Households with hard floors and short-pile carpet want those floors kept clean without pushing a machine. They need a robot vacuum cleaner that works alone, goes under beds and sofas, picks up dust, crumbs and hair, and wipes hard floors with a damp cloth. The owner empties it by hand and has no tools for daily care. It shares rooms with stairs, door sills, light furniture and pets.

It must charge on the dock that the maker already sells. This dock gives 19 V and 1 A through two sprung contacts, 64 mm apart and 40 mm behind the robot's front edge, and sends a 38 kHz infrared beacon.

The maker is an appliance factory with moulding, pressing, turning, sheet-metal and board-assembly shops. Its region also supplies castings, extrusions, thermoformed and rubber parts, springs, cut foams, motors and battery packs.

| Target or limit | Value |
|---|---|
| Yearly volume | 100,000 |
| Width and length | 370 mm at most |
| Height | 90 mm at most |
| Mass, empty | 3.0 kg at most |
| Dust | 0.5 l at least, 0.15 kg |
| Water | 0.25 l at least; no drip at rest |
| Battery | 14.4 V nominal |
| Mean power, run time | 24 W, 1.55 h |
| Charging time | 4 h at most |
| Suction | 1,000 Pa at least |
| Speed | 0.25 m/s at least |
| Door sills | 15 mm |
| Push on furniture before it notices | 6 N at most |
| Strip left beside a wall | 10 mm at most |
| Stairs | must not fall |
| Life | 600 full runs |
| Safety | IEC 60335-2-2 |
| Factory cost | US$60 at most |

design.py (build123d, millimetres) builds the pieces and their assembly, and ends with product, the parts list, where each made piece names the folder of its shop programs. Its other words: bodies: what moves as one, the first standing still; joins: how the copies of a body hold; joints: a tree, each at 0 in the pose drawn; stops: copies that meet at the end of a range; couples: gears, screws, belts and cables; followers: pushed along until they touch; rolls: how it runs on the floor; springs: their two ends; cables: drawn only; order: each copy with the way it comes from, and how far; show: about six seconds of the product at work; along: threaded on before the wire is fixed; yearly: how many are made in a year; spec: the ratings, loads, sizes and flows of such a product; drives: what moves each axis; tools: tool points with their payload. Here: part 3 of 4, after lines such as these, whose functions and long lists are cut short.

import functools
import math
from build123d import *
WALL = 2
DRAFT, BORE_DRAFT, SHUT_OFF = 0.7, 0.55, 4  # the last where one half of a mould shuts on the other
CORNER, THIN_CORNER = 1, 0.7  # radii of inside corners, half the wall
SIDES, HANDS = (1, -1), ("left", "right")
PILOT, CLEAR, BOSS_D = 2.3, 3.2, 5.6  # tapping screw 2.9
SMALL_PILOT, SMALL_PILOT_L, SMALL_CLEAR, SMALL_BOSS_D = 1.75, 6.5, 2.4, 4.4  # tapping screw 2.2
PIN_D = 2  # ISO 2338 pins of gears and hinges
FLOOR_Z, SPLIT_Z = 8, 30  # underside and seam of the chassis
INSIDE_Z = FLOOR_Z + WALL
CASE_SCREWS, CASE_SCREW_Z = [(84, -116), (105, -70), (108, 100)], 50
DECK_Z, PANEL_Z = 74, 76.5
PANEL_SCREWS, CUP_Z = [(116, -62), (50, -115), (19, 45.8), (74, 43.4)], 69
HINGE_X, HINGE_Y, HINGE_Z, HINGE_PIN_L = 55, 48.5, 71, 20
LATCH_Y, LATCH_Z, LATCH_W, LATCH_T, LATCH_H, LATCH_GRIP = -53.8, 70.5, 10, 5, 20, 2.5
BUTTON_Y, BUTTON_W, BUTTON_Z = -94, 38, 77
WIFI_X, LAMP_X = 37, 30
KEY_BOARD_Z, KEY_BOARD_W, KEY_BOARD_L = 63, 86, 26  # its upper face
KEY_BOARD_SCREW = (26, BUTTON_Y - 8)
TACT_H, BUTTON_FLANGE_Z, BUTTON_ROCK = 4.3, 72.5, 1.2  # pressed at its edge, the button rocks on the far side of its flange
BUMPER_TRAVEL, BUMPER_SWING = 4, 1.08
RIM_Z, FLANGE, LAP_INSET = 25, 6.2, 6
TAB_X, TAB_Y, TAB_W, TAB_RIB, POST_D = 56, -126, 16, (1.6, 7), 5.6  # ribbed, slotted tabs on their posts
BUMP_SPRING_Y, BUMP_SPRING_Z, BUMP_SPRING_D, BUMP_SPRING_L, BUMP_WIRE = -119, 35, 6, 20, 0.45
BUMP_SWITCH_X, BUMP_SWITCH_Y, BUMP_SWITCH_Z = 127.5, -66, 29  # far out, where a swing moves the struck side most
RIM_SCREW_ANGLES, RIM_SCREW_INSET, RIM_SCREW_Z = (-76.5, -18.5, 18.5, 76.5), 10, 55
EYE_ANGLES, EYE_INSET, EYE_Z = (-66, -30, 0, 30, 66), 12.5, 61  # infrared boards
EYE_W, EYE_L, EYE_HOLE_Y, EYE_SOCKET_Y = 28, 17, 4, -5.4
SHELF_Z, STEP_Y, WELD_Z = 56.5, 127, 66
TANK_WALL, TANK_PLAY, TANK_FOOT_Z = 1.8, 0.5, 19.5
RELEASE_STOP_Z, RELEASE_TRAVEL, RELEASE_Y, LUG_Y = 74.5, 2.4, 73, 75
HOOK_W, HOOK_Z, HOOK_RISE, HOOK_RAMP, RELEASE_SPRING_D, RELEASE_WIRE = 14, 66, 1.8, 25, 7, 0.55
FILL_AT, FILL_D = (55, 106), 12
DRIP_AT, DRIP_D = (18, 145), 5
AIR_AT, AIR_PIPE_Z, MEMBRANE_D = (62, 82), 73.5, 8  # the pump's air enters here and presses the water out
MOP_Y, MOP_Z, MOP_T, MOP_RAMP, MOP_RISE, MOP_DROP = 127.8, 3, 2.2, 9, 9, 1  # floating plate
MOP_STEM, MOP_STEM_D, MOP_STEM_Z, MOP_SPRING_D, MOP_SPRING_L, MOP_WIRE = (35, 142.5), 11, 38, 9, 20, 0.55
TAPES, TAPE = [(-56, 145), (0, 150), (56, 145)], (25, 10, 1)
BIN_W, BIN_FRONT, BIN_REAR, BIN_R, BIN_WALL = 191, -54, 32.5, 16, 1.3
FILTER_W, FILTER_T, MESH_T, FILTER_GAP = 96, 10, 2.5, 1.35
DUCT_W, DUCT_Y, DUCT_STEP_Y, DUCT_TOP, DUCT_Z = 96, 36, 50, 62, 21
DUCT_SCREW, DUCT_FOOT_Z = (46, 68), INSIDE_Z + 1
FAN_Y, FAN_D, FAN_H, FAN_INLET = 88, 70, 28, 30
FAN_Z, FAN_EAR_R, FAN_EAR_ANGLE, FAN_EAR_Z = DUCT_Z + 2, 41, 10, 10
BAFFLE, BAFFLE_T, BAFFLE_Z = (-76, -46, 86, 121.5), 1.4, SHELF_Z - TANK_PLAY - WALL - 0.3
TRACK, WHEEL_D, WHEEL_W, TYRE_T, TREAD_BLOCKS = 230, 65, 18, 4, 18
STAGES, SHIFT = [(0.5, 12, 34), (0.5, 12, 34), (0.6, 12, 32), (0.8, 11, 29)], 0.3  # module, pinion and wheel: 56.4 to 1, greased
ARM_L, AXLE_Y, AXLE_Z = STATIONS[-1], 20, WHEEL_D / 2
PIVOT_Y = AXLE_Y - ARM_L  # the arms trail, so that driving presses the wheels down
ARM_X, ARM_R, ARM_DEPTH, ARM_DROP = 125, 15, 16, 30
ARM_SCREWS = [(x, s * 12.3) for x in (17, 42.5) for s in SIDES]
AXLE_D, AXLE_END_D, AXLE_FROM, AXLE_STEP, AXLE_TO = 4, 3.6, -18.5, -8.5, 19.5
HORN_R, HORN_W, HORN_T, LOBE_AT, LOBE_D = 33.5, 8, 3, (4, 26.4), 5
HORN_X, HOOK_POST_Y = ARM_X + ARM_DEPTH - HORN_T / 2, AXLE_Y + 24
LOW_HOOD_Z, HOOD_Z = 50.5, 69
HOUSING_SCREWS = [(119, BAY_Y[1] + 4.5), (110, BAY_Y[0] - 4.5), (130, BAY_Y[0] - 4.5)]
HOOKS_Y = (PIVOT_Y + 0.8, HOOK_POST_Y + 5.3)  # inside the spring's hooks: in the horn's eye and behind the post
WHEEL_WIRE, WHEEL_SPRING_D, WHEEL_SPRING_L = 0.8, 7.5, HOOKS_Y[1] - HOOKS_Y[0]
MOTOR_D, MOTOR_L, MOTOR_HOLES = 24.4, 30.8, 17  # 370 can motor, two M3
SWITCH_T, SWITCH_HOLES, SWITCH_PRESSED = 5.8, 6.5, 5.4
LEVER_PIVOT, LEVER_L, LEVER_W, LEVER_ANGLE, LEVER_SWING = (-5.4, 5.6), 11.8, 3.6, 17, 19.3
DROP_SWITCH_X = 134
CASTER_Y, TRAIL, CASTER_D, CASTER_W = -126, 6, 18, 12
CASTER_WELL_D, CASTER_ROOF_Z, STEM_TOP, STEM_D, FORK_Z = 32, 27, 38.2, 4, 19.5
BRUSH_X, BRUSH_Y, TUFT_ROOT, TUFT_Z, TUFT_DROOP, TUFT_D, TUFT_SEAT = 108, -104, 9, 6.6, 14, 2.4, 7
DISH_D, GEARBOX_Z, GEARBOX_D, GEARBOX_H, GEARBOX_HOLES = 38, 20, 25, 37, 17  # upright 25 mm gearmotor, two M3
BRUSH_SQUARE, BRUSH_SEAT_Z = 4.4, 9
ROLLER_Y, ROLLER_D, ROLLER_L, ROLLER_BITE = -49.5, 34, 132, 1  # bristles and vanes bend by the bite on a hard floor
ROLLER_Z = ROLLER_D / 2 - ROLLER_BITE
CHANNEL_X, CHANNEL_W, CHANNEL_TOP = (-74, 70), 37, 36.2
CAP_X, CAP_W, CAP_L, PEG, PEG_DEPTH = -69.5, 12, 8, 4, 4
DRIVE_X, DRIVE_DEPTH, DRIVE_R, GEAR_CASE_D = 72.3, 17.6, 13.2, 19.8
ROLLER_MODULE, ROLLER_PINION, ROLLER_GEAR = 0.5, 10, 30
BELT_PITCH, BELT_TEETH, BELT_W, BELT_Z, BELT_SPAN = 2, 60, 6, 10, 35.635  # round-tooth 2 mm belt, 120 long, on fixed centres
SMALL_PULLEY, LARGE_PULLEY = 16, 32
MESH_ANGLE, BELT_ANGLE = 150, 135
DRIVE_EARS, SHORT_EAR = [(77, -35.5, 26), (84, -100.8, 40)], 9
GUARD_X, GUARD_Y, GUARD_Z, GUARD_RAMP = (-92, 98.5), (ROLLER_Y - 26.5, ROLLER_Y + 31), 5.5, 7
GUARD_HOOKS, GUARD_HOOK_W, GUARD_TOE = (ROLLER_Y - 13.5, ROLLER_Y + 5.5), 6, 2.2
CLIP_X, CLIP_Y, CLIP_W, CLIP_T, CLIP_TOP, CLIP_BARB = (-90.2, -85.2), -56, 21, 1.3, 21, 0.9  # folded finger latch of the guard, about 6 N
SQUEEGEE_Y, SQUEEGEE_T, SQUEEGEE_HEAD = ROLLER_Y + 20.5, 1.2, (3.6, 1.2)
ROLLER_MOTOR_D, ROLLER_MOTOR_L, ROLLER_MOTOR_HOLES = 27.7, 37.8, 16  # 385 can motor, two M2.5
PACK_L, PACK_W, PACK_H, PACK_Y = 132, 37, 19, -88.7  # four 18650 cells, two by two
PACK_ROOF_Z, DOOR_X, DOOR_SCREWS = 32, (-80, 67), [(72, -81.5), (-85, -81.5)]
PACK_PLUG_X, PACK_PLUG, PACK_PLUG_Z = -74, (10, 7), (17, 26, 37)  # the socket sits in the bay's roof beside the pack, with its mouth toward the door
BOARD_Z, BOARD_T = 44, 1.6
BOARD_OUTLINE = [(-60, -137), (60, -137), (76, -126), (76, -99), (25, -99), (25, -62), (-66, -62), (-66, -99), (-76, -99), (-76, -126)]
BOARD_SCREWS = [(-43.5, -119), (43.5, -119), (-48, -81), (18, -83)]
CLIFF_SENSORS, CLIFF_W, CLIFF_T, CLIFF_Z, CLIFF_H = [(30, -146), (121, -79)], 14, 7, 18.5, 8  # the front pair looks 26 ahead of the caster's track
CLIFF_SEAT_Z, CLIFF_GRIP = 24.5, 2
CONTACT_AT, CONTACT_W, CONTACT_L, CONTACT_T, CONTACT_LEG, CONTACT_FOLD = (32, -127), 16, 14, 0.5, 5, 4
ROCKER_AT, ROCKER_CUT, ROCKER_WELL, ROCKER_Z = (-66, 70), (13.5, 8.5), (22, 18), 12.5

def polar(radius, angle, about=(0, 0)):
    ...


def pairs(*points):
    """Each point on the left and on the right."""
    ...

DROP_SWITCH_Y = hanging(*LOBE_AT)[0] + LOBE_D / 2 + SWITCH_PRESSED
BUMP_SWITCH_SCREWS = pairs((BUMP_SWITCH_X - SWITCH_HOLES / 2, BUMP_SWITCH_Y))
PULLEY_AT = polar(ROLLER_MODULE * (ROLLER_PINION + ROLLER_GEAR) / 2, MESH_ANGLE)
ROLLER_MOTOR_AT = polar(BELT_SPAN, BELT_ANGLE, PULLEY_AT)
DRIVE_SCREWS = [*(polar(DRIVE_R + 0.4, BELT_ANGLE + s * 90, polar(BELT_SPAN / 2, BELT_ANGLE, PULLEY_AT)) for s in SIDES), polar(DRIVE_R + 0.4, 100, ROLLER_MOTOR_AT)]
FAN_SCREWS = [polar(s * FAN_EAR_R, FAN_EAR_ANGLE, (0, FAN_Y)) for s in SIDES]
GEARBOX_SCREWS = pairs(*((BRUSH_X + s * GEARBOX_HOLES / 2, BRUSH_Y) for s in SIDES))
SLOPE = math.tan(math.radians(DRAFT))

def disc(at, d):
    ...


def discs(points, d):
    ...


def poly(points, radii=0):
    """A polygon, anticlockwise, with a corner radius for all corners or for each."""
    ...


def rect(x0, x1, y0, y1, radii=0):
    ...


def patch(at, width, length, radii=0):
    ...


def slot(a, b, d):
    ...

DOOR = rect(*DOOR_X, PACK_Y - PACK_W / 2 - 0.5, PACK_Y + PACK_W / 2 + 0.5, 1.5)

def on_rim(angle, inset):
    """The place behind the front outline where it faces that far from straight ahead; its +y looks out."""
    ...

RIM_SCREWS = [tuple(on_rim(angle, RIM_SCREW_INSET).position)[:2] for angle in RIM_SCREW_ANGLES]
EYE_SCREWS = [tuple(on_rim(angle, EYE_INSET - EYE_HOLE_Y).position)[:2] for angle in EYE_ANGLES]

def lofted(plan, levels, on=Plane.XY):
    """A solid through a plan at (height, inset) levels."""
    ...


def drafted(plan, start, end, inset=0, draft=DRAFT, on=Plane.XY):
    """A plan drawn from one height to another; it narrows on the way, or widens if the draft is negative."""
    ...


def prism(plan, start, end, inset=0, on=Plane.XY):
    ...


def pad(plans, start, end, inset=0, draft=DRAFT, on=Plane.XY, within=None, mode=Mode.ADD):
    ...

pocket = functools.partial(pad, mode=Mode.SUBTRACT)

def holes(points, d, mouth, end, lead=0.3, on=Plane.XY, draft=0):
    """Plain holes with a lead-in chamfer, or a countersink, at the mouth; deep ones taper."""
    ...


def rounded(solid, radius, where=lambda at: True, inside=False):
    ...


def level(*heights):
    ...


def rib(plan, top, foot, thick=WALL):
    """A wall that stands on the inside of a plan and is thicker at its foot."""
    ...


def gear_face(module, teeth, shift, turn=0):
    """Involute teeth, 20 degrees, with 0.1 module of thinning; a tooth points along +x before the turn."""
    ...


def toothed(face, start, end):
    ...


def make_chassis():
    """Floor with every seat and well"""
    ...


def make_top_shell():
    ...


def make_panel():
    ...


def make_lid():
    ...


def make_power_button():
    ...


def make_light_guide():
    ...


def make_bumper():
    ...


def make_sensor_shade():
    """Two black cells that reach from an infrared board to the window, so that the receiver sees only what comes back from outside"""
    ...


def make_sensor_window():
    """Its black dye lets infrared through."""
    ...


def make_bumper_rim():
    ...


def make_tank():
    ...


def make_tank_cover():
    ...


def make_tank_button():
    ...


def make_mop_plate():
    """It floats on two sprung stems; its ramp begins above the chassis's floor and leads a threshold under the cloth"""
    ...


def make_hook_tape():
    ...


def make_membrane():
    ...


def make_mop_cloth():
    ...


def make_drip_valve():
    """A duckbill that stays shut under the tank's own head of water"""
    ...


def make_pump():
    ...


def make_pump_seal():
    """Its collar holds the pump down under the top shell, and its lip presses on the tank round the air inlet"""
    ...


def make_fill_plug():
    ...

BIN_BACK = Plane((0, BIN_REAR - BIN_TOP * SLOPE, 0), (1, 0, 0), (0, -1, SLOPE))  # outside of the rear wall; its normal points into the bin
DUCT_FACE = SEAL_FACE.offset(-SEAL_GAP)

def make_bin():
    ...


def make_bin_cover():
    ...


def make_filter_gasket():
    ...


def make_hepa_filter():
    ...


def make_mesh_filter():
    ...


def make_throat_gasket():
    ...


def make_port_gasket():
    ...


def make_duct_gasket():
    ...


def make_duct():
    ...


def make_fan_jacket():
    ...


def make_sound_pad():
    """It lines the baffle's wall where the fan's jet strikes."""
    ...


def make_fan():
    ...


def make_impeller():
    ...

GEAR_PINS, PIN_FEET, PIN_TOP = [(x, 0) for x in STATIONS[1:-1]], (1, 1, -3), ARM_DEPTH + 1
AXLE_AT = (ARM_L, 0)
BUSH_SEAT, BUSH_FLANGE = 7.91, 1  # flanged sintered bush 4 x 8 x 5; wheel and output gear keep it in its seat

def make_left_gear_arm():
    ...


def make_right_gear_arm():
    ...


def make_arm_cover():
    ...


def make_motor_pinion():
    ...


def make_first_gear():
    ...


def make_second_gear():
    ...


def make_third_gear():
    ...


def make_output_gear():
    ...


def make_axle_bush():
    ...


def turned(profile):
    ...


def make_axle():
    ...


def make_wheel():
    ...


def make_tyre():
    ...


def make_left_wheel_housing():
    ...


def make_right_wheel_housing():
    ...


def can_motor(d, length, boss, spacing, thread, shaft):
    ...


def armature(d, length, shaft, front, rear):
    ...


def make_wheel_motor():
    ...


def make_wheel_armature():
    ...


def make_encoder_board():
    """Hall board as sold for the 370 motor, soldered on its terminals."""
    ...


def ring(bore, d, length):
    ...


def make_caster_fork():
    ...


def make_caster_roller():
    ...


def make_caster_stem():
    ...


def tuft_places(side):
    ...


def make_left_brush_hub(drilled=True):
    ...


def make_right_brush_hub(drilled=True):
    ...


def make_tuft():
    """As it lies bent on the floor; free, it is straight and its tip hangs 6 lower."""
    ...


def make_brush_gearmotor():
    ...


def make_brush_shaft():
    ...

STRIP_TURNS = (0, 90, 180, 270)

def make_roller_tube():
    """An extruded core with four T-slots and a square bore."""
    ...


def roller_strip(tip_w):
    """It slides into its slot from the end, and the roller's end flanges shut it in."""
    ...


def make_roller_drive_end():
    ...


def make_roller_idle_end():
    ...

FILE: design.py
def make_bearing_cap():
    with BuildPart() as cap:
        pad(patch((0, 0), CAP_W, CAP_W, 2), 0, CAP_L, draft=BORE_DRAFT)
        holes([(0, 0)], 5.94, 0, 4)  # sintered bush 3 x 6 x 4
        pocket(disc((0, 0), 5), 4, CAP_L - 1.5)
    return cap.part


# Roller drive: x runs to the rear and y up from the roller's axis
DRIVE_PLANS = [slot(PULLEY_AT, ROLLER_MOTOR_AT, 2 * DRIVE_R), disc((0, 0), GEAR_CASE_D)]
BELT_LEAN = math.asin((SMALL_PULLEY - LARGE_PULLEY) * BELT_PITCH / (2 * math.pi * BELT_SPAN))
BELT_RUN = BELT_SPAN * math.cos(BELT_LEAN)


def make_drive_case():
    ears = [(x - DRIVE_X, y - ROLLER_Y, z - ROLLER_Z) for x, y, z in DRIVE_EARS]
    with BuildPart() as case:
        for plans in (*DRIVE_PLANS, discs(DRIVE_SCREWS, SMALL_BOSS_D + 0.4)):
            pad(plans, DRIVE_DEPTH, 0)
        for (along, across, high), root, depth in zip(ears, (2, ROLLER_MOTOR_AT[0] - 8), (SHORT_EAR, DRIVE_DEPTH)):  # the rear ear ends short of the wheel's encoder
            pad(rect(root, across + math.copysign(3.5, across), high, high + WALL), depth, 0, (along - depth) * SLOPE)
            holes([(across, along)], CLEAR, 0.5 - high, -high - WALL - 0.5, 0, Plane.XZ)
        add([rounded(drafted(plan, DRIVE_DEPTH, WALL, 1.6), THIN_CORNER, level(WALL)) for plan in DRIVE_PLANS], mode=Mode.SUBTRACT)
        pad(disc((0, 0), 15), 4, 1, draft=-DRAFT)
        pad(disc(PULLEY_AT, 4.6), 4, 1, draft=-DRAFT)
        holes([(0, 0)], 11.94, 4, 0)  # sintered bush 8 x 12 x 4
        holes([PULLEY_AT], PIN_D - 0.04, 4, 0, 0.2)
        holes([ROLLER_MOTOR_AT], 10.05, 0, WALL)  # the motor's boss sets the belt's centres
        holes([polar(s * ROLLER_MOTOR_HOLES / 2, BELT_ANGLE + 90, ROLLER_MOTOR_AT) for s in SIDES], 2.8, 0, WALL, 0)
        holes(DRIVE_SCREWS, SMALL_PILOT, DRIVE_DEPTH, DRIVE_DEPTH - SMALL_PILOT_L)
    return case.part


def make_drive_cover():
    top = DRIVE_DEPTH + WALL
    with BuildPart() as cover:
        pad([*DRIVE_PLANS, *discs(DRIVE_SCREWS, SMALL_BOSS_D + 0.4)], DRIVE_DEPTH, top, draft=0)
        pad(disc(PULLEY_AT, 5), DRIVE_DEPTH, BELT_Z + BELT_W + 0.5)
        holes([PULLEY_AT], PIN_D + 0.05, BELT_Z + BELT_W + 0.5, DRIVE_DEPTH + 0.5, 0.2)
        holes(DRIVE_SCREWS, SMALL_CLEAR, top, DRIVE_DEPTH, 0)
    return cover.part


def make_roller_gear():
    with BuildPart() as gear:
        toothed(gear_face(ROLLER_MODULE, ROLLER_GEAR, -SHIFT, MESH_ANGLE + 180 / ROLLER_GEAR), 4.2, 8.1)
        add(rib(disc((0, 0), 10.4), 6.6, 8.1, 2.2), mode=Mode.SUBTRACT)
        add(lofted(disc((0, 0), 7.88), [(4.2, 0), (0.3, 0), (0, 0.3)]))
        add(lofted(patch((0, 0), PEG, PEG), [(0, -0.4), (0.3, -0.1), (PEG_DEPTH, -0.06)]), mode=Mode.SUBTRACT)  # the roller's square peg seats in here
        pocket(disc((0, 0), 2), PEG_DEPTH, 6.4)
    return gear.part


def pulley_teeth(teeth, groove):
    """Rim for the round-tooth 2 mm belt, with a groove at that angle."""
    radius = teeth * BELT_PITCH / (2 * math.pi) - 0.254
    with BuildSketch() as rim:
        Circle(radius)
        with PolarLocations(radius, teeth, groove):
            Ellipse(0.78, 0.72, mode=Mode.SUBTRACT)
    toothed(rim.sketch, BELT_Z - 0.3, BELT_Z + BELT_W + 0.3)


def make_motor_pulley():
    with BuildPart() as pulley:
        pulley_teeth(SMALL_PULLEY, BELT_ANGLE + 270 - math.degrees(BELT_LEAN) + 180 / SMALL_PULLEY)
        pad(disc((0, 0), 12.6), BELT_Z + BELT_W + 0.3, BELT_Z + BELT_W + 1.2, draft=0)
        holes([(0, 0)], 2.22, BELT_Z - 0.3, DRIVE_DEPTH, 0.2)
    return pulley.part


def make_pulley_pinion():
    with BuildPart() as pulley:
        pulley_teeth(LARGE_PULLEY, BELT_ANGLE + 270 - math.degrees(BELT_LEAN) + (BELT_RUN / BELT_PITCH - 0.5) * 360 / LARGE_PULLEY)
        pad(disc((0, 0), 22), BELT_Z - 1.5, BELT_Z - 0.3, draft=0)
        toothed(gear_face(ROLLER_MODULE, ROLLER_PINION, SHIFT, MESH_ANGLE + 180), 4.2, BELT_Z - 1.5)
        add(rib(disc((0, 0), 15), BELT_Z + 0.3, BELT_Z + BELT_W + 0.3, 4.6), mode=Mode.SUBTRACT)
        holes([(0, 0)], PIN_D + 0.12, 4.2, DRIVE_DEPTH, 0.2)
    return pulley.part


def make_belt():
    small, large = (teeth * BELT_PITCH / (2 * math.pi) for teeth in (SMALL_PULLEY, LARGE_PULLEY))
    top, wrap = math.pi / 2 - BELT_LEAN, large * (math.pi - 2 * BELT_LEAN)

    def point(s, out):  # s along the pitch line, clockwise from the top of the small pulley
        if s < BELT_RUN:
            x, radius, angle, run = 0, small, top, s
        elif s < BELT_RUN + wrap:
            x, radius, angle, run = BELT_SPAN, large, top - (s - BELT_RUN) / large, 0
        else:
            past = s - 2 * BELT_RUN - wrap
            x, radius, angle, run = 0, small, -top - max(past, 0) / small, min(past, 0)
        return x + (radius + out) * math.cos(angle) + run * math.sin(angle), (radius + out) * math.sin(angle) - run * math.cos(angle)
    tooth = [(-0.68, -0.25), (-0.48, -0.72), (-0.22, -0.96), (0.22, -0.96), (0.48, -0.72), (0.68, -0.25)]
    ends = [point(s, 0.38) for s in (0, BELT_RUN, BELT_RUN + wrap, 2 * BELT_RUN + wrap)]
    with BuildPart() as belt:
        with BuildSketch():
            with BuildLine():
                Line(ends[0], ends[1])
                ThreePointArc(ends[1], (BELT_SPAN + large + 0.38, 0), ends[2])
                Line(ends[2], ends[3])
                ThreePointArc(ends[3], (-small - 0.38, 0), ends[0])
            make_face()
            Polygon(*[point((k + 0.5) * BELT_PITCH + s, out) for k in range(BELT_TEETH) for s, out in tooth][::-1], align=None, mode=Mode.SUBTRACT)
        extrude(amount=BELT_W, dir=(0, 0, 1))
    return belt.part


def make_roller_motor():
    return can_motor(ROLLER_MOTOR_D, ROLLER_MOTOR_L, 10, ROLLER_MOTOR_HOLES, 2.5, 2.3)


def make_roller_armature():
    return armature(17, ROLLER_MOTOR_L, 2.3, 16.4, 0)


def clip_taper():
    """The latch narrows toward its fold."""
    return drafted(patch((CLIP_X[0], CLIP_Y), 20, CLIP_W), GUARD_Z, CLIP_TOP, -0.2, SHUT_OFF)


def make_roller_guard():
    """It hooks into the floor at the drive's end and latches at the other; both long edges are ramps."""
    (left, right), (front, rear), (outer, inner), (head_w, head_h) = GUARD_X, GUARD_Y, CLIP_X, SQUEEGEE_HEAD
    section = poly([(front, FLOOR_Z - 0.9), (front + GUARD_RAMP, GUARD_Z), (rear - GUARD_RAMP, GUARD_Z), (rear, FLOOR_Z - 0.9), (rear, FLOOR_Z), (front, FLOOR_Z)])
    span = (CLIP_Y - CLIP_W / 2, CLIP_Y + CLIP_W / 2)
    with BuildPart() as guard:
        pad(section, left, right, draft=0, on=Plane.YZ)
        for y in (ROLLER_Y + s * (CHANNEL_W / 2 - 1.1) for s in SIDES):  # ribs that locate it in the channel and stiffen the mouth
            pad(rect(CAP_X + 2, CHANNEL_X[1] - 2, y - 0.7, y + 0.7), FLOOR_Z, FLOOR_Z + 2)
        mouth = rect(CAP_X + 1, CHANNEL_X[1], ROLLER_Y - 15.6, ROLLER_Y + 15.6, 2)
        add(lofted(mouth, [(GUARD_Z, -0.6), (GUARD_Z + 1.2, 0), (FLOOR_Z, 0)]), mode=Mode.SUBTRACT)
        pocket(rect(DRIVE_X - 0.4, DRIVE_X + DRIVE_DEPTH + WALL + GUARD_TOE + 0.7, ROLLER_Y - 11.5, ROLLER_Y + 6.4), GUARD_Z, FLOOR_Z, draft=0)
        # these hold the bearing cap up and toward the drive
        pad(patch((CAP_X - CAP_L / 2, ROLLER_Y), WALL, 10), FLOOR_Z, ROLLER_Z - CAP_W / 2)
        pad(patch((CAP_X - CAP_L - 1.2, ROLLER_Y), WALL, 10), FLOOR_Z, ROLLER_Z + 2)
        # the squeegee hangs through this slot, with its head under the chassis
        pocket(patch((0, SQUEEGEE_Y), ROLLER_L + 0.4, SQUEEGEE_T + 0.2), GUARD_Z, FLOOR_Z, draft=0)
        pocket(patch((0, SQUEEGEE_Y), ROLLER_L + 0.4, head_w + 0.2), FLOOR_Z - head_h, FLOOR_Z, draft=0)
        hook = poly([(right - WALL, FLOOR_Z), (right, FLOOR_Z), (right, INSIDE_Z + 0.15), (right + GUARD_TOE, INSIDE_Z + 0.15), (right + GUARD_TOE, INSIDE_Z + 1.3),
                     (right + 0.5, INSIDE_Z + 2.2), (right - WALL + 0.1, INSIDE_Z + 2.2)])
        for y in GUARD_HOOKS:
            pad(hook, -y - GUARD_HOOK_W, -y + GUARD_HOOK_W, draft=0, on=Plane.XZ, within=drafted(patch((right, y), 20, GUARD_HOOK_W), FLOOR_Z, 20))
        # the latch rises, folds over and comes down again to the finger, with a barb at each edge
        pocket(rect(left - 1, inner - CLIP_T, span[0] - 1.2, span[1] + 1.2), GUARD_Z, FLOOR_Z, draft=0)
        pad(rect(outer, inner, *span), GUARD_Z + 0.5, CLIP_TOP, draft=BORE_DRAFT, within=clip_taper())
        pocket(rect(outer + CLIP_T, inner - CLIP_T, span[0] - 1, span[1] + 1), GUARD_Z, CLIP_TOP - CLIP_T, draft=BORE_DRAFT)
        barb = poly([(outer + 0.5, INSIDE_Z + 0.15), (outer + 0.5, INSIDE_Z + 4), (outer - CLIP_BARB, INSIDE_Z + 0.8), (outer - CLIP_BARB, INSIDE_Z + 0.15)])
        for y, s in zip(span, SIDES):
            pad(barb, -y - s * 0.5, -y - s * 3, draft=0, on=Plane.XZ)
    return guard.part


SQUEEGEE_HALF = [(0.4, 0), (SQUEEGEE_T / 2, GUARD_Z), (SQUEEGEE_T / 2, FLOOR_Z - SQUEEGEE_HEAD[1]), (SQUEEGEE_HEAD[0] / 2, FLOOR_Z - SQUEEGEE_HEAD[1]), (SQUEEGEE_HEAD[0] / 2, FLOOR_Z)]
SQUEEGEE_SECTION = SQUEEGEE_HALF + [(-y, z) for y, z in SQUEEGEE_HALF[::-1]]


def make_squeegee():
    with BuildPart() as blade:
        pad(poly(SQUEEGEE_SECTION), -ROLLER_L / 2, ROLLER_L / 2, draft=0, on=Plane.YZ)
    return blade.part


# Supply, boards and sensors
def make_battery_door():
    with BuildPart() as door:
        pad(DOOR, FLOOR_Z, INSIDE_Z, 0.2, 0)
        pad(slot(*DOOR_SCREWS, 9), FLOOR_Z, INSIDE_Z, draft=0)
        holes(DOOR_SCREWS, CLEAR, FLOOR_Z, INSIDE_Z, 1.4)
    return door.part


def make_battery_pad():
    with BuildPart() as foam:
        pad(patch((0, 0), PACK_L - 20, PACK_W - 19, 2), 0, 1.5, draft=0)
    return foam.part


def make_battery_socket():
    (width, length), (_, mouth, top) = PACK_PLUG, PACK_PLUG_Z
    with BuildPart() as socket:
        pad(patch((0, 0), width, length), mouth, top, draft=0)
        snap_in(width, length, PACK_ROOF_Z, WALL)
        pocket(patch((0, 0), width, length), mouth, mouth + 6.2, 0.9, 0)
        pocket(rect(-1.7, 1.7, 0, length), mouth + 1.5, mouth + 4.5, draft=0)  # window for the plug's barb
    return socket.part


def make_battery_plug():
    (width, length), (foot, mouth, _) = PACK_PLUG, PACK_PLUG_Z
    with BuildPart() as half:
        pad(patch((0, 0), width, length, 0.5), foot, mouth, draft=0)
        pad(patch((0, 0), width, length), mouth, mouth + 6, 1, 0)
        pad(poly([(length / 2 - 1.2, mouth + 1.6), (length / 2 - 0.4, mouth + 1.6), (length / 2 - 1.2, mouth + 4.2)]), -1.5, 1.5, draft=0, on=Plane.YZ)
    return half.part


def make_battery():
    with BuildPart() as pack:
        pad(patch((0, 0), PACK_W, PACK_H, PACK_H / 2 - 0.5), -PACK_L / 2, PACK_L / 2, draft=0, on=Plane.YZ)
    return pack.part

def make_charging_pad(folded=True):
    """A plate with two legs, which are folded over inside the floor after fitting."""
    half, t = CONTACT_W / 2, CONTACT_T
    rise = WALL + t if folded else WALL + CONTACT_FOLD - t * (2 - math.pi * 3 / 4)
    with BuildPart() as contact:
        pad(patch((0, 0), CONTACT_W - 4 * t - 2, CONTACT_L, 1), -t, 0, draft=0)
        band = rect(-half, half, -t, WALL + t, 2 * t) if folded else rect(-half, half, -t, rise + 5, [2 * t, 2 * t, 0, 0])
        loop = prism(band, -CONTACT_LEG / 2, CONTACT_LEG / 2, 0, Plane.XZ) - prism(band, -CONTACT_LEG, CONTACT_LEG, t, Plane.XZ)
        add(loop - (prism(patch((0, 0), CONTACT_W - 2 * CONTACT_FOLD - 2 * t, 10), 1, 5) if folded else prism(patch((0, 0), 30, 10), rise, 20)))
    return contact.part


def bare_board(plan, screws, d):
    with BuildPart() as board:
        pad(plan, 0, BOARD_T, draft=0)
        holes(screws, d, 0, BOARD_T, 0)
    return board.part


MAIN_BOARD = poly(BOARD_OUTLINE, 1.5)
KEY_BOARD = patch((0, BUTTON_Y), KEY_BOARD_W, KEY_BOARD_L, 2)
EYE_BOARD = patch((0, 0), EYE_W, EYE_L, 1.5)


def make_main_board():
    return bare_board(MAIN_BOARD, BOARD_SCREWS, CLEAR)


def make_key_board():
    return bare_board(KEY_BOARD, pairs(KEY_BOARD_SCREW), CLEAR)


def make_eye_board():
    return bare_board(EYE_BOARD, [(0, EYE_HOLE_Y)], SMALL_CLEAR)


def snap_in(width, length, seat, grip):
    """A flange that lies on a wall, and two sprung wedges that catch under it."""
    pad(patch((0, 0), width + 2, length), seat, seat + 0.8, draft=0)
    for side in SIDES:
        wedge = [(width / 2 - 0.2, seat - grip - 3.6), (width / 2 + 0.7, seat - grip - 0.1), (width / 2 - 0.2, seat - grip - 0.1)]
        pad(poly([(side * x, z) for x, z in wedge][::side]), -1.5, 1.5, draft=0, on=Plane.XZ)


def make_cliff_sensor():
    with BuildPart() as sensor:
        pad(patch((0, 0), CLIFF_W, CLIFF_T), 0, CLIFF_H, draft=0)
        pad(discs(pairs((3, 0)), 3), 0, -1.5, draft=15)  # emitter and receiver
        snap_in(CLIFF_W, CLIFF_T, CLIFF_SEAT_Z - CLIFF_Z, CLIFF_GRIP)
    return sensor.part


def make_microswitch():
    with BuildPart() as case:
        pad(rect(-6.4, 6.4, -1.5, 5), -SWITCH_T / 2, SWITCH_T / 2, draft=0)
        pad([rect(x - 0.25, x + 0.25, -5, -1) for x in (-5.08, 0, 5.08)], -0.6, 0.6, draft=0)
        for side in SIDES:
            pad(patch(LEVER_PIVOT, 2, 1.6), side * (LEVER_W / 2 + 0.1), side * SWITCH_T / 2, draft=0)
        holes(pairs((SWITCH_HOLES / 2, 0)), 2.1, -SWITCH_T, SWITCH_T, 0)
        holes([LEVER_PIVOT], 0.8, -SWITCH_T, SWITCH_T, 0)
    return case.part


def make_switch_lever():
    with BuildPart() as lever:
        pad(slot(LEVER_PIVOT, polar(LEVER_L, LEVER_ANGLE, LEVER_PIVOT), 0.3), -LEVER_W / 2, LEVER_W / 2, draft=0)
        pad(disc(LEVER_PIVOT, 0.7), 0.2 - SWITCH_T / 2, SWITCH_T / 2 - 0.2, draft=0)
    return lever.part


def make_tact_switch():
    with BuildPart() as case:
        pad(patch((0, 0), 6, 6), 0, 3.4, draft=0)
        pad([patch((0, s * 2.25), 9, 0.7) for s in SIDES], 0, 0.3, draft=0)
        holes([(0, 0)], 3.6, 3.4, 1.7, 0)
    return case.part


def make_tact_plunger():
    with BuildPart() as plunger:
        pad(disc((0, 0), 3.5), 2, TACT_H, draft=0)
    return plunger.part


def make_rocker_housing():
    with BuildPart() as housing:
        pad(patch((0, 0), 15, 10.5, 1), 0, 1.5, draft=0)
        pad(patch((0, 0), *ROCKER_CUT), 0, -10.5, 0.15, 0)
        for side in SIDES:  # snap wedges
            pad(poly([(side * 6.5, -7), (side * 7.2, -WALL - 0.1), (side * 6.5, -WALL - 0.1)][::side]), -1.8, 1.8, draft=0, on=Plane.XZ)
        pocket(patch((0, 0), 11.2, 6.8), 1.5, -4, draft=0)
        holes([(0, 0.75)], 1.3, -3.9, 3.9, 0, Plane.XZ)
        pad([patch((x, 0), 0.8, 2.8) for x in (0, 5)], -10.5, -16.5, draft=0)
    return housing.part


def make_rocker():
    with BuildPart() as rocker:
        pad(poly([(-4.6, -1.5), (4.6, -1.5), (4.6, 3.6), (0, 1.8), (-5, 1.8)]), -3.25, 3.25, draft=0, on=Plane.XZ)
        pad(disc((0, 0.75), 1.2), -3.8, 3.8, draft=0, on=Plane.XZ)
    return rocker.part


def make_latch():
    with BuildPart() as case:
        pad(patch((0, 0), LATCH_W, LATCH_T), 0.8 - LATCH_H, 0, draft=0)
        snap_in(LATCH_W, LATCH_T, 0, LATCH_GRIP)
        pocket(patch((0, 0), 7.1, 3.1), 1, -12.5, draft=0)
    return case.part


def make_latch_plunger():
    with BuildPart() as plunger:
        pad(patch((0, 0), 7, 3), -10.2, DECK_Z - 0.4 - LATCH_Z, draft=0)
    return plunger.part


def make_strike():
    with BuildPart() as strike:
        pad(patch((0, 0), 7, 3), -0.5, 0, draft=0)
    return strike.part


def screw(d, length, head, high):
    """Cross-recessed pan head; the origin is under the head."""
    with BuildPart() as piece:
        add(lofted(disc((0, 0), d), [(0, 0), (0.4 * d - length, 0), (-length, 0.2 * d)]))
        add(lofted(disc((0, 0), head), [(0, 0), (0.55 * high, 0), (high, 0.17 * head)]))
        pocket([patch((0, 0), head / 2, d / 5), patch((0, 0), d / 5, head / 2)], high, 0.4 * high, draft=0)
    return piece.part


def countersunk_screw(length):
    with BuildPart() as piece:
        add(lofted(disc((0, 0), 3), [(0, -1.5), (-1.5, 0), (3 - length, 0), (-length, 1.2)]))
        pocket([patch((0, 0), 3, 0.6), patch((0, 0), 0.6, 3)], 0, -1.2, draft=0)
    return piece.part


def pin(d, length):
    return turned([(0, 0), (d / 2 - 0.2, 0), (d / 2, 0.2), (d / 2, length - 0.2), (d / 2 - 0.2, length), (0, length)])


# Places
def up(points, z):
    """Screws that point up, with the head's seat at z."""
    return [Pos(*at, z) * Rot(X=180) for at in points]


def down(points, z):
    return [Pos(*at, z) for at in points]


ARMS = [Location(Plane((s * ARM_X, PIVOT_Y, AXLE_Z), (0, 1, 0), (s, 0, 0))) for s in SIDES]
WHEELS = [arm * Pos(ARM_L, 0, TRACK / 2 - ARM_X) for arm in ARMS]
ENCODERS = [arm * Pos(Z=-MOTOR_L - 1.5) * Rot(Z=90 + s * 90) for s, arm in zip(SIDES, ARMS)]
GEARBOXES = down(pairs((BRUSH_X, BRUSH_Y)), GEARBOX_Z)
BRUSHES = [Location((s * BRUSH_X, BRUSH_Y), -90) for s in SIDES]
ROLLER = Location(Plane((0, ROLLER_Y, ROLLER_Z), (0, 1, 0), (1, 0, 0)))
DRIVE, AT_REST = ROLLER * Pos(Z=DRIVE_X), Rot(Z=4 * 360 / ROLLER_GEAR)
ROLLER_MOTOR = DRIVE * Location(ROLLER_MOTOR_AT, BELT_ANGLE)
CAP = ROLLER * Pos(Z=CAP_X) * Rot(X=180)
BUMP_SWITCHES = [Location(Plane((s * BUMP_SWITCH_X, BUMP_SWITCH_Y, BUMP_SWITCH_Z + SWITCH_T / 2), (s, 0, 0), (0, 0, -s))) for s in SIDES]
DROP_SWITCHES = [Location(Plane((s * DROP_SWITCH_X, DROP_SWITCH_Y, LOW_HOOD_Z + SWITCH_T / 2), (s, 0, 0), (0, 0, -s))) for s in SIDES]
EYES = [on_rim(angle, EYE_INSET) * Pos(Z=EYE_Z) * Rot(Y=180) for angle in EYE_ANGLES]
CLIFFS = down(pairs(*CLIFF_SENSORS), CLIFF_Z)
FAN, CASTER, ROCKER = Pos(0, FAN_Y, FAN_Z), Pos(0, CASTER_Y), Pos(*ROCKER_AT, ROCKER_Z) * Rot(X=180)
PACK_Z, PACK_CONNECTOR = INSIDE_Z + 1 + PACK_H / 2, Location((PACK_PLUG_X, PACK_Y), 90)
HEPA = Location(BIN_BACK.offset(BIN_WALL + FILTER_GAP))
RELEASE_SPRING_Z = SHELF_Z + TANK_WALL
RELEASE_SPRING_L = RELEASE_STOP_Z + 0.5 - RELEASE_SPRING_Z
MOP_POST_Z, SPRING_Z = MOP_STEM_Z - WALL - MOP_DROP, AXLE_Z + HORN_R


def make_wheel_spring():
    return ring(WHEEL_SPRING_D - 2 * WHEEL_WIRE, WHEEL_SPRING_D, WHEEL_SPRING_L)


def make_bumper_spring():
    return ring(BUMP_SPRING_D - 2 * BUMP_WIRE, BUMP_SPRING_D, BUMP_SPRING_L)


def make_release_spring():
    return ring(RELEASE_SPRING_D - 2 * RELEASE_WIRE, RELEASE_SPRING_D, RELEASE_SPRING_L)


def make_mop_spring():
    return ring(MOP_SPRING_D - 2 * MOP_WIRE, MOP_SPRING_D, MOP_SPRING_L)


def make_felt_washer():
    return ring(6.6, 11, 2)


if __name__ == "__main__":
    long_screw, short_screw, small_screw = screw(2.9, 13, 5.5, 2.4), screw(2.9, 9.5, 5.5, 2.4), screw(2.2, 6.5, 4.2, 1.8)
    m3_screw, m25_screw, hub_screw, flush_screw = screw(3, 5, 5.6, 2.4), screw(2.5, 5, 5, 2.1), screw(2.5, 6, 5, 2.1), countersunk_screw(10)
    eye_screw, switch_screw, washer, mop_washer = screw(2.2, 9.5, 4.2, 1.8), screw(2, 10, 3.5, 1.4), ring(3.2, 9, 0.8), ring(3.2, 7, 0.5)
    gear_pins, hinge_pin, bush = [pin(PIN_D, PIN_TOP - foot) for foot in PIN_FEET], pin(PIN_D, HINGE_PIN_L), make_axle_bush()
    arm_cover, wheel_motor, wheel_armature, encoder, magnet = make_arm_cover(), make_wheel_motor(), make_wheel_armature(), make_encoder_board(), ring(2.04, 13, 2.5)
    pinion, first_gear, second_gear, third_gear, output_gear = make_motor_pinion(), make_first_gear(), make_second_gear(), make_third_gear(), make_output_gear()
    axle, wheel, tyre, wheel_spring, bumper_spring, mop_spring = make_axle(), make_wheel(), make_tyre(), make_wheel_spring(), make_bumper_spring(), make_mop_spring()
    gearmotor, brush_shaft, tuft, felt, bristles, vane = make_brush_gearmotor(), make_brush_shaft(), make_tuft(), make_felt_washer(), roller_strip(2.4), roller_strip(1)
    microswitch, lever, cliff_sensor, eye_board, shade = make_microswitch(), make_switch_lever(), make_cliff_sensor(), make_eye_board(), make_sensor_shade()
    charging_pad, hook_tape, drip_valve = make_charging_pad(), make_hook_tape(), make_drip_valve()
    assembly = Compound(children=[
        Location() * make_chassis(),  # Chassis-1
        Location() * make_top_shell(),  # Top shell-1
        Location() * make_panel(),  # Panel-1
        Location() * make_lid(),  # Lid-1
        *[Pos(x - HINGE_PIN_L / 2, y, HINGE_Z) * Rot(Y=90) * hinge_pin for x, y in pairs((HINGE_X, HINGE_Y))],  # Hinge pin
        Pos(0, LATCH_Y, LATCH_Z) * make_latch(),  # Latch-1
        Pos(0, LATCH_Y, LATCH_Z) * make_latch_plunger(),  # Latch plunger-1
        Pos(0, LATCH_Y, DECK_Z + 0.1) * make_strike(),  # Latch strike-1
        Location() * make_power_button(),  # Power button-1
        Pos(WIFI_X, BUTTON_Y) * make_light_guide(),  # Light guide-1
        Pos(Z=KEY_BOARD_Z - BOARD_T) * make_key_board(),  # Key board-1
        Pos(0, BUTTON_Y, KEY_BOARD_Z) * make_tact_switch(),  # Tact switch-1
        Pos(0, BUTTON_Y, KEY_BOARD_Z) * make_tact_plunger(),  # Tact plunger-1
        *[place * short_screw for place in up(pairs(KEY_BOARD_SCREW), KEY_BOARD_Z - BOARD_T)],  # Key board screw
        *[place * small_screw for place in up(pairs(*PANEL_SCREWS), CUP_Z - 1.6)],  # Panel screw
        *[place * long_screw for place in up(pairs(*CASE_SCREWS), CASE_SCREW_Z - WALL)],  # Case screw
        Location() * make_bumper(),  # Bumper-1
        Location() * make_sensor_window(),  # Sensor window-1
        Location() * make_bumper_rim(),  # Bumper rim-1
        *[place * short_screw for place in up(RIM_SCREWS, RIM_SCREW_Z - WALL)],  # Rim screw
        *[place * eye_board for place in EYES],  # Infrared board
        *[place * shade for place in EYES],  # Sensor shade
        *[place * eye_screw for place in up(EYE_SCREWS, EYE_Z - BOARD_T - WALL)],  # Infrared board screw
        *[place * washer for place in down(pairs((TAB_X, TAB_Y)), RIM_Z + WALL + 0.3)],  # Tab washer
        *[place * short_screw for place in down(pairs((TAB_X, TAB_Y)), RIM_Z + WALL + 1.1)],  # Tab screw
        *[Pos(x, y, BUMP_SPRING_Z) * Rot(X=-90) * bumper_spring for x, y in pairs((TAB_X, BUMP_SPRING_Y))],  # Bumper spring
        *[place * microswitch for place in BUMP_SWITCHES + DROP_SWITCHES],  # Microswitch
        *[place * lever for place in BUMP_SWITCHES + DROP_SWITCHES],  # Microswitch lever
        *[place * switch_screw for place in down(BUMP_SWITCH_SCREWS, BUMP_SWITCH_Z + SWITCH_T)],  # Microswitch screw
        Location() * make_tank(),  # Tank-1
        Location() * make_tank_cover(),  # Tank cover-1
        Location() * make_tank_button(),  # Tank button-1
        Pos(0, RELEASE_Y, RELEASE_SPRING_Z) * make_release_spring(),  # Tank button spring-1
        Pos(*FILL_AT, SHELF_Z + 2.5) * make_fill_plug(),  # Fill plug-1
        Pos(*AIR_AT, SHELF_Z + 0.5) * make_membrane(),  # Breather membrane-1
        *[place * drip_valve for place in down(pairs(DRIP_AT), TANK_FOOT_Z)],  # Drip valve
        Pos(*AIR_AT) * make_pump(),  # Pump-1
        Pos(*AIR_AT) * make_pump_seal(),  # Pump seal-1
        Location() * make_mop_plate(),  # Mop plate-1
        *[place * mop_spring for place in down(pairs(MOP_STEM), MOP_STEM_Z)],  # Mop spring
        *[place * mop_washer for place in down(pairs(MOP_STEM), MOP_POST_Z - 0.5)],  # Mop washer
        *[place * short_screw for place in up(pairs(MOP_STEM), MOP_POST_Z - 0.5)],  # Mop screw
        *[place * hook_tape for place in down(TAPES, MOP_Z)],  # Hook tape
        Location() * make_mop_cloth(),  # Mop cloth-1
        Location() * make_bin(),  # Bin-1
        Location() * make_bin_cover(),  # Bin cover-1
        HEPA * make_hepa_filter(),  # HEPA filter-1
        HEPA * Pos(Z=-2) * make_filter_gasket(),  # Filter gasket-1
        HEPA * Pos(Z=FILTER_T) * make_mesh_filter(),  # Mesh filter-1
        Pos(Z=CHANNEL_TOP) * make_throat_gasket(),  # Throat gasket-1
        Location(DUCT_FACE) * make_port_gasket(),  # Port gasket-1
        Pos(Z=INSIDE_Z) * make_duct_gasket(),  # Duct gasket-1
        Location() * make_duct(),  # Duct-1
        *[place * short_screw for place in down(pairs(DUCT_SCREW), DUCT_Z)],  # Duct screw
        FAN * make_fan_jacket(),  # Fan jacket-1
        FAN * make_fan(),  # Fan-1
        FAN * make_impeller(),  # Fan impeller-1
        *[place * short_screw for place in down(FAN_SCREWS, FAN_Z + FAN_EAR_Z + WALL)],  # Fan screw
        Location(Plane((BAFFLE[0] + BAFFLE_T, (BAFFLE[2] + BAFFLE[3]) / 2, BAFFLE_Z), (0, 1, 0), (1, 0, SLOPE))) * make_sound_pad(),  # Sound pad-1
        ARMS[0] * make_left_gear_arm(),  # Left gear arm-1
        ARMS[1] * make_right_gear_arm(),  # Right gear arm-1
        *[arm * arm_cover for arm in ARMS],  # Arm cover
        *[arm * place * small_screw for arm in ARMS for place in down(ARM_SCREWS, ARM_DEPTH + WALL)],  # Arm screw
        *[arm * wheel_motor for arm in ARMS],  # Wheel motor
        *[arm * wheel_armature for arm in ARMS],  # Wheel armature
        *[arm * Pos(0, s * MOTOR_HOLES / 2, WALL) * m3_screw for arm in ARMS for s in SIDES],  # Wheel motor screw
        *[place * encoder for place in ENCODERS],  # Encoder board
        *[arm * Pos(Z=-MOTOR_L - 7.5) * magnet for arm in ARMS],  # Encoder magnet
        *[arm * pinion for arm in ARMS],  # Motor pinion
        *[arm * Pos(*at, PIN_FEET[0]) * gear_pins[0] for arm in ARMS for at in GEAR_PINS[:2]],  # Gear pin
        *[arm * Pos(*GEAR_PINS[2], PIN_FEET[2]) * gear_pins[2] for arm in ARMS],  # Long gear pin
        *[arm * Pos(*GEAR_PINS[0]) * first_gear for arm in ARMS],  # First gear
        *[arm * Pos(*GEAR_PINS[1]) * second_gear for arm in ARMS],  # Second gear
        *[arm * Pos(*GEAR_PINS[2]) * third_gear for arm in ARMS],  # Third gear
        *[arm * Pos(*AXLE_AT) * output_gear for arm in ARMS],  # Output gear
        *[arm * Pos(*AXLE_AT) * axle for arm in ARMS],  # Axle
        *[arm * Pos(*AXLE_AT, z) * bush for arm in ARMS for z in (AXLE_STEP + 0.5 + BUSH_FLANGE, ARM_DEPTH)],  # Axle bush
        *[place * wheel for place in WHEELS],  # Wheel
        *[place * tyre for place in WHEELS],  # Tyre
        Location() * make_left_wheel_housing(),  # Left wheel housing-1
        Location() * make_right_wheel_housing(),  # Right wheel housing-1
        *[place * short_screw for place in down(pairs(*HOUSING_SCREWS), AXLE_Z + WALL)],  # Housing screw
        *[Pos(x, y, SPRING_Z) * Rot(X=90) * wheel_spring for x, y in pairs((HORN_X, HOOKS_Y[1]))],  # Wheel spring
        CASTER * make_caster_fork(),  # Caster fork-1
        CASTER * make_caster_stem(),  # Caster stem-1
        CASTER * Pos(Z=CASTER_ROOF_Z - 0.8) * ring(4.3, 9, 0.8),  # Caster washer-1
        CASTER * Pos(0, TRAIL, CASTER_D / 2) * Rot(Y=90) * make_caster_roller(),  # Caster roller-1
        CASTER * Pos(-9, TRAIL, CASTER_D / 2) * Rot(Y=90) * pin(PIN_D, 18),  # Caster pin-1
        *[place * gearmotor for place in GEARBOXES],  # Brush gearmotor
        *[place * Pos(Z=GEARBOX_Z) * brush_shaft for place in BRUSHES],  # Brush shaft
        *[place * m3_screw for place in up(GEARBOX_SCREWS, GEARBOX_Z - WALL)],  # Gearmotor screw
        *[place * Pos(Z=GEARBOX_Z - WALL - 2) * felt for place in BRUSHES],  # Felt washer
        BRUSHES[0] * make_left_brush_hub(),  # Left brush hub-1
        BRUSHES[1] * make_right_brush_hub(),  # Right brush hub-1
        *[brush * place * tuft for s, brush in zip(SIDES, BRUSHES) for place in tuft_places(s)],  # Tuft
        *[place * hub_screw for place in up(pairs((BRUSH_X, BRUSH_Y)), BRUSH_SEAT_Z - WALL)],  # Hub screw
        ROLLER * AT_REST * Pos(Z=-ROLLER_L / 2) * make_roller_tube(),  # Roller tube-1
        *[ROLLER * AT_REST * Pos(Z=0.2 - ROLLER_L / 2) * Rot(Z=turn) * bristles for turn in STRIP_TURNS[1::2]],  # Bristle strip
        *[ROLLER * AT_REST * Pos(Z=0.2 - ROLLER_L / 2) * Rot(Z=turn) * vane for turn in STRIP_TURNS[::2]],  # Rubber strip
        ROLLER * AT_REST * Pos(Z=ROLLER_L / 2) * make_roller_drive_end(),  # Roller drive end-1
        ROLLER * AT_REST * Pos(Z=-ROLLER_L / 2) * Rot(X=180) * make_roller_idle_end(),  # Roller idle end-1
        ROLLER * Pos(Z=-ROLLER_L / 2 - 9) * pin(3, 14),  # Roller pin-1
        CAP * make_bearing_cap(),  # Bearing cap-1
        CAP * ring(3.04, 6, 4),  # Cap bush-1
        DRIVE * make_drive_case(),  # Drive case-1
        DRIVE * make_drive_cover(),  # Drive cover-1
        *[DRIVE * place * small_screw for place in down(DRIVE_SCREWS, DRIVE_DEPTH + WALL)],  # Drive cover screw
        DRIVE * ring(8.03, 12, 4),  # Drive bush-1
        DRIVE * AT_REST * make_roller_gear(),  # Roller gear-1
        DRIVE * Pos(*PULLEY_AT) * pin(PIN_D, 18),  # Pulley pin-1
        DRIVE * Pos(*PULLEY_AT) * make_pulley_pinion(),  # Pulley pinion-1
        DRIVE * Pos(*ROLLER_MOTOR_AT) * make_motor_pulley(),  # Motor pulley-1
        ROLLER_MOTOR * Pos(Z=BELT_Z) * Rot(Z=180) * make_belt(),  # Belt-1
        ROLLER_MOTOR * make_roller_motor(),  # Roller motor-1
        ROLLER_MOTOR * make_roller_armature(),  # Roller armature-1
        *[ROLLER_MOTOR * Pos(0, s * ROLLER_MOTOR_HOLES / 2, WALL) * m25_screw for s in SIDES],  # Roller motor screw
        *[Pos(x, y, z + WALL) * short_screw for x, y, z in DRIVE_EARS],  # Drive screw
        Location() * make_roller_guard(),  # Roller guard-1
        Pos(0, SQUEEGEE_Y) * make_squeegee(),  # Squeegee-1
        Pos(0, PACK_Y, PACK_Z) * make_battery(),  # Battery-1
        PACK_CONNECTOR * make_battery_plug(),  # Battery plug-1
        PACK_CONNECTOR * make_battery_socket(),  # Battery socket-1
        Location() * make_battery_door(),  # Battery door-1
        Pos(0, PACK_Y, INSIDE_Z) * make_battery_pad(),  # Battery pad-1
        *[place * flush_screw for place in up(DOOR_SCREWS, FLOOR_Z)],  # Door screw
        *[place * charging_pad for place in down(pairs(CONTACT_AT), FLOOR_Z)],  # Charging pad
        *[place * cliff_sensor for place in CLIFFS],  # Drop sensor
        ROCKER * make_rocker_housing(),  # Main switch-1
        ROCKER * make_rocker(),  # Main switch rocker-1
        Pos(Z=BOARD_Z) * make_main_board(),  # Main board-1
        *[place * short_screw for place in down(BOARD_SCREWS, BOARD_Z + BOARD_T)],  # Board screw
    ])


# The product
X, Y, Z = [1, 0, 0], [0, 1, 0], [0, 0, 1]


def copies(name, count, group=0):
    """Names of count copies of a piece; group 1 is the second such set, on the right."""
    return [f"{name}-{group * count + k + 1}" for k in range(count)]


def ones(*names, group=0):
    return [f"{name}-{group + 1}" for name in names]


def spot(place, *at):
    return list((place * Pos(*at)).position)


def made(name, material, finish, **more):
    return {name: {"folder": name.lower().replace(" ", "_"), "material": material, "finish": finish, **more}}


def bought(what, *names, **more):
    return {name: {"bought": what, **more} for name in names}


def tapped(d, pitch, points, mouth, end):
    return [{"male": False, "d": d, "pitch": pitch, "from": [*at, mouth], "to": [*at, end]} for at in points]


def male(d, pitch, length, start=0):
    return {"material": "steel", "finish": "zinc steel", "threads": [{"male": True, "d": d, "pitch": pitch, "from": [0, 0, -start], "to": [0, 0, -length]}]}


def hinge(name, on, at, axis, **more):
    return {"name": name, "type": "hinge", "on": on, "moves": name, "at": list(at), "axis": axis, **more}


def slide(name, on, at, axis, span, **more):
    return {"name": name, "type": "slide", "on": on, "moves": name, "at": list(at), "axis": axis, "range": span, **more}


def put(names, way=None, travel=80, **more):
    return {"put": [names] if isinstance(names, str) else names, **({"from": way, "travel": travel} if way else {}), **more}


def group(name, *steps):
    return {"group": name, "steps": list(steps)}


BLACK, MATT, GLOSS, GREY, WHITE = "#1d1d1f plastic", "#333335 plastic", "#08080a plastic", "#55565a plastic", "white plastic"
WHEEL_MOTOR = "small brushed DC motor 370, 12 V, 5600 rpm, 0.025 N m and 1.25 A at stall, with knurled shaft end and rear shaft"
ROLLER_MOTOR_NAME = "small brushed DC motor 385, 12 V, 9500 rpm, 16 mm shaft with knurled end"
BRUSH_UNIT = "DC gearmotor 25 x 37 with 310 motor and 34:1 gearbox, 12 V 1.5 W, 150 rpm, 0.03 N m, square output shaft"
BLOWER = "brushless DC suction motor with impeller and volute 70 x 28, 14.4 V 14 W, 15000 rpm, 1200 Pa, with driver and speed signal"
MICROSWITCH = "subminiature snap-action switch with hinge lever, 12.8 x 6.5 x 5.8, 1 A 125 V, operating position 7.2 +-0.8"
MAIN_SWITCH = "KCD11 snap-in on-off switch 15 x 10.5, cut-out 13.5 x 8.5, 6 A"
PUSH_LATCH = "snap-in magnetic push latch 10 x 5 x 20, push-push, 4 N, 1.5 mm release stroke, with strike"
TACT = "tactile switch 6 x 6 x 4.3, surface mount, 12 V 50 mA, 2.5 N"

PIECES = {
    **made("Chassis", "ABS", BLACK), **made("Top shell", "ABS", BLACK), **made("Panel", "ABS", MATT), **made("Lid", "ABS", MATT),
    **made("Power button", "ABS", "chrome"), **made("Light guide", "PC", "clear"),
    **made("Bumper", "ABS", BLACK), **made("Sensor window", "PC", GLOSS), **made("Bumper rim", "ABS", MATT), **made("Sensor shade", "ABS", BLACK),
    **made("Tank", "ABS", BLACK), **made("Tank cover", "ABS", BLACK), **made("Tank button", "ABS", BLACK), **made("Fill plug", "silicone", "grey rubber"),
    **made("Mop plate", "ABS", BLACK), **made("Mop cloth", "fabric", "grey fabric"), **made("Pump seal", "silicone", "grey rubber"),
    **made("Bin", "ABS", "clear"), **made("Bin cover", "ABS", "clear"), **made("Duct", "ABS", GREY), **made("Fan jacket", "rubber EPDM", "black rubber"),
    **made("Throat gasket", "foam", "black foam"), **made("Port gasket", "foam", "black foam"), **made("Sound pad", "foam", "grey foam"),
    **made("Filter gasket", "foam", "black foam"), **made("Duct gasket", "foam", "black foam"), **made("Battery pad", "foam", "black foam"),
    **made("Left gear arm", "PA6-GF30", BLACK), **made("Right gear arm", "PA6-GF30", BLACK), **made("Arm cover", "PA6-GF30", BLACK),
    **made("Motor pinion", "PA6", WHITE), **made("First gear", "acetal (POM)", WHITE), **made("Second gear", "PA6", WHITE),
    **made("Third gear", "acetal (POM)", WHITE), **made("Output gear", "PA6", WHITE),
    **made("Axle", "cold-heading steel C10C", "nickel"), **made("Wheel", "ABS", BLACK), **made("Tyre", "rubber NR", "#4a4a4c rubber"),
    **made("Left wheel housing", "ABS", BLACK), **made("Right wheel housing", "ABS", BLACK),
    **made("Wheel spring", "stainless steel 304", "stainless steel"), **made("Bumper spring", "stainless steel 304", "stainless steel"),
    **made("Tank button spring", "stainless steel 304", "stainless steel"), **made("Mop spring", "stainless steel 304", "stainless steel"),
    **made("Caster fork", "acetal (POM)", BLACK), **made("Caster roller", "PA6", WHITE), **made("Caster stem", "cold-heading steel C10C", "nickel"),
    **made("Left brush hub", "ABS", BLACK), **made("Right brush hub", "ABS", BLACK), **made("Felt washer", "felt", "grey felt"),
    **made("Roller tube", "ABS", GREY), **made("Roller drive end", "ABS", GREY), **made("Roller idle end", "ABS", GREY),
    **made("Bearing cap", "ABS", GREY), **made("Drive case", "ABS", BLACK), **made("Drive cover", "ABS", BLACK),
    **made("Roller gear", "acetal (POM)", WHITE), **made("Pulley pinion", "PA6", WHITE), **made("Motor pulley", "acetal (POM)", WHITE),
    **made("Roller guard", "ABS", GREY), **made("Squeegee", "rubber NR", "black rubber"), **made("Battery door", "ABS", BLACK),
    **made("Charging pad", "brass C260", "nickel", set=True),
    **made("Main board", "FR4", "green"), **made("Key board", "FR4", "green"), **made("Infrared board", "FR4", "green"),
    **bought("TAPPING 2.9x13", "Case screw"),
    **bought("TAPPING 2.9x9.5", "Key board screw", "Rim screw", "Tab screw", "Duct screw", "Fan screw", "Housing screw", "Mop screw", "Drive screw", "Board screw"),
    **bought("TAPPING 2.2x6.5", "Panel screw", "Arm screw", "Drive cover screw"), **bought("TAPPING 2.2x9.5", "Infrared board screw"),
    **bought("countersunk tapping screw 3 x 10 for plastics", "Door screw", grams=0.5, **male(3, -1.35, 10, 1.5)),
    **bought("pan head tapping screw 2 x 10 for plastics", "Microswitch screw", grams=0.25, **male(2, -0.9, 10)),
    **bought("pan head screw M3 x 5 with nylon locking patch", "Wheel motor screw", "Gearmotor screw", grams=0.55, **male(3, 0.5, 5)),
    **bought("pan head screw M2.5 x 5 with nylon locking patch", "Roller motor screw", grams=0.4, **male(2.5, 0.45, 5)),
    **bought("pan head screw M2.5 x 6 with nylon locking patch", "Hub screw", grams=0.45, **male(2.5, 0.45, 6)),
    **bought("ISO2338 2x16", "Gear pin"), **bought("ISO2338 2x20", "Hinge pin", "Long gear pin"),
    **bought("stainless pin 2 x 18, knurled at one end", "Caster pin", "Pulley pin", material="stainless steel", finish="stainless steel", grams=0.45),
    **bought("stainless pin 3 x 14, knurled at one end", "Roller pin", material="stainless steel", finish="stainless steel", grams=0.8),
    **bought("ISO7089 M4", "Caster washer"), **bought("ISO7089 M3", "Mop washer"),
    **bought("large washer ISO 7093 M3, 3.2 x 9 x 0.8", "Tab washer", material="steel", finish="zinc steel", grams=0.35),
    **bought("flanged sintered bronze bush 4 x 8 x 5, flange 10 x 1", "Axle bush", material="sintered bronze", finish="bronze", grams=1.4),
    **bought("sintered bronze bush 3 x 6 x 4", "Cap bush", material="sintered bronze", finish="bronze", grams=0.6),
    **bought("sintered bronze bush 8 x 12 x 4", "Drive bush", material="sintered bronze", finish="bronze", grams=1.7),
    **bought(WHEEL_MOTOR, "Wheel motor", material="steel", finish="zinc steel", grams=36, threads=tapped(3, 0.5, [(0, s * MOTOR_HOLES / 2) for s in SIDES], 0, -3.5)),
    **bought(WHEEL_MOTOR, "Wheel armature", material="steel", finish="steel", grams=15),
    **bought("Hall encoder board for 370 motor, 3.3 V, with 5-pole keyed socket", "Encoder board", material="FR4", finish="green plastic", grams=2),
    **bought("ferrite ring magnet 13 x 2 x 2.5, 12 poles", "Encoder magnet", material="ferrite", finish="black", grams=1.5),
    **bought(ROLLER_MOTOR_NAME, "Roller motor", material="steel", finish="zinc steel", grams=51, threads=tapped(2.5, 0.45, [(0, s * ROLLER_MOTOR_HOLES / 2) for s in SIDES], 0, -3.5)),
    **bought(ROLLER_MOTOR_NAME, "Roller armature", material="steel", finish="steel", grams=25),
    **bought("timing belt round-tooth 2 mm, 6 wide, endless, 120 long, 60 teeth", "Belt", material="rubber", finish="black rubber", grams=0.8, flexible=True),
    **bought(BRUSH_UNIT, "Brush gearmotor", material="steel", finish="zinc steel", grams=56, threads=tapped(3, 0.5, pairs((GEARBOX_HOLES / 2, 0)), 0, 4)),
    **bought(BRUSH_UNIT, "Brush shaft", material="brass", finish="brass", grams=4, threads=tapped(2.5, 0.45, [(0, 0)], BRUSH_SEAT_Z - GEARBOX_Z, -5)),
    **bought("nylon bristle tuft, 0.2 mm filament, 55 long", "Tuft", material="nylon", finish=BLACK, grams=0.2, flexible=True),
    **bought("nylon strip brush with T-foot 4 x 2, 11 high, cut to length", "Bristle strip", material="nylon", finish="#5b3f8f plastic", grams=2.4),
    **bought("rubber wiper profile with T-foot 4 x 2, 11 high, cut to length", "Rubber strip", material="rubber", finish="grey rubber", grams=3),
    **bought("micro diaphragm air pump 18 x 40, 12 V 1 W, 0.4 l/min, 30 kPa, with bleed hole and leads", "Pump", material="pbt", finish=BLACK, grams=18),
    **bought("silicone duckbill valve for a 5 mm hole, opening at 2 kPa", "Drip valve", material="silicone", finish="red rubber", grams=0.15),
    **bought(BLOWER, "Fan", material="pbt", finish=BLACK, grams=88), **bought(BLOWER, "Fan impeller", material="pbt", finish=WHITE, grams=24),

    **bought("pleated HEPA filter cassette 96 x 58 x 10", "HEPA filter", material="paper", finish=WHITE, grams=16),
    **bought("polyester mesh prefilter 96 x 58 in a frame", "Mesh filter", material="polyester", finish=GREY, grams=5),
    **bought("lithium-ion battery pack 4S1P of 18650 cells, 14.4 V 3300 mAh, with protection board and thermistor", "Battery", material="plastic", finish="#1f5fd0 plastic", grams=208),
    **bought("keyed cable plug, 3 poles, 6 A, with barb", "Battery plug", material="pa66", finish=WHITE, grams=1),
    **bought("keyed snap-in panel socket 10 x 7, 3 poles, 6 A", "Battery socket", material="pa66", finish=WHITE, grams=1),
    **bought("self-adhesive hook tape 25 x 10", "Hook tape", material="nylon", finish=BLACK, grams=0.2),
    **bought("self-adhesive watertight vent membrane 8 mm on polyester backing", "Breather membrane", material="polyester", finish=WHITE, grams=0.02),
    **bought("snap-in infrared reflective drop sensor 14 x 7 x 8, 3.3 V 20 mA, with lead", "Drop sensor", material="pc", finish=GLOSS, grams=2),
    **bought(MICROSWITCH, "Microswitch", material="pbt", finish=BLACK, grams=0.5), **bought(MICROSWITCH, "Microswitch lever", material="stainless steel", finish="stainless steel", grams=0.1),
    **bought(MAIN_SWITCH, "Main switch", material="pa66", finish=BLACK, grams=1.4), **bought(MAIN_SWITCH, "Main switch rocker", material="pa66", finish="red plastic", grams=0.5),
    **bought(PUSH_LATCH, "Latch", "Latch plunger", material="acetal", finish=BLACK, grams=1),
    **bought("steel strike plate 7 x 3 x 0.5, self-adhesive", "Latch strike", material="steel", finish="zinc steel", grams=0.1),
    **bought(TACT, "Tact switch", material="pa66", finish=BLACK, grams=0.2), **bought(TACT, "Tact plunger", material="pa66", finish=BLACK, grams=0.05),
}

SWING_TRAVEL = TAB_X * math.sin(math.radians(BUMPER_SWING))
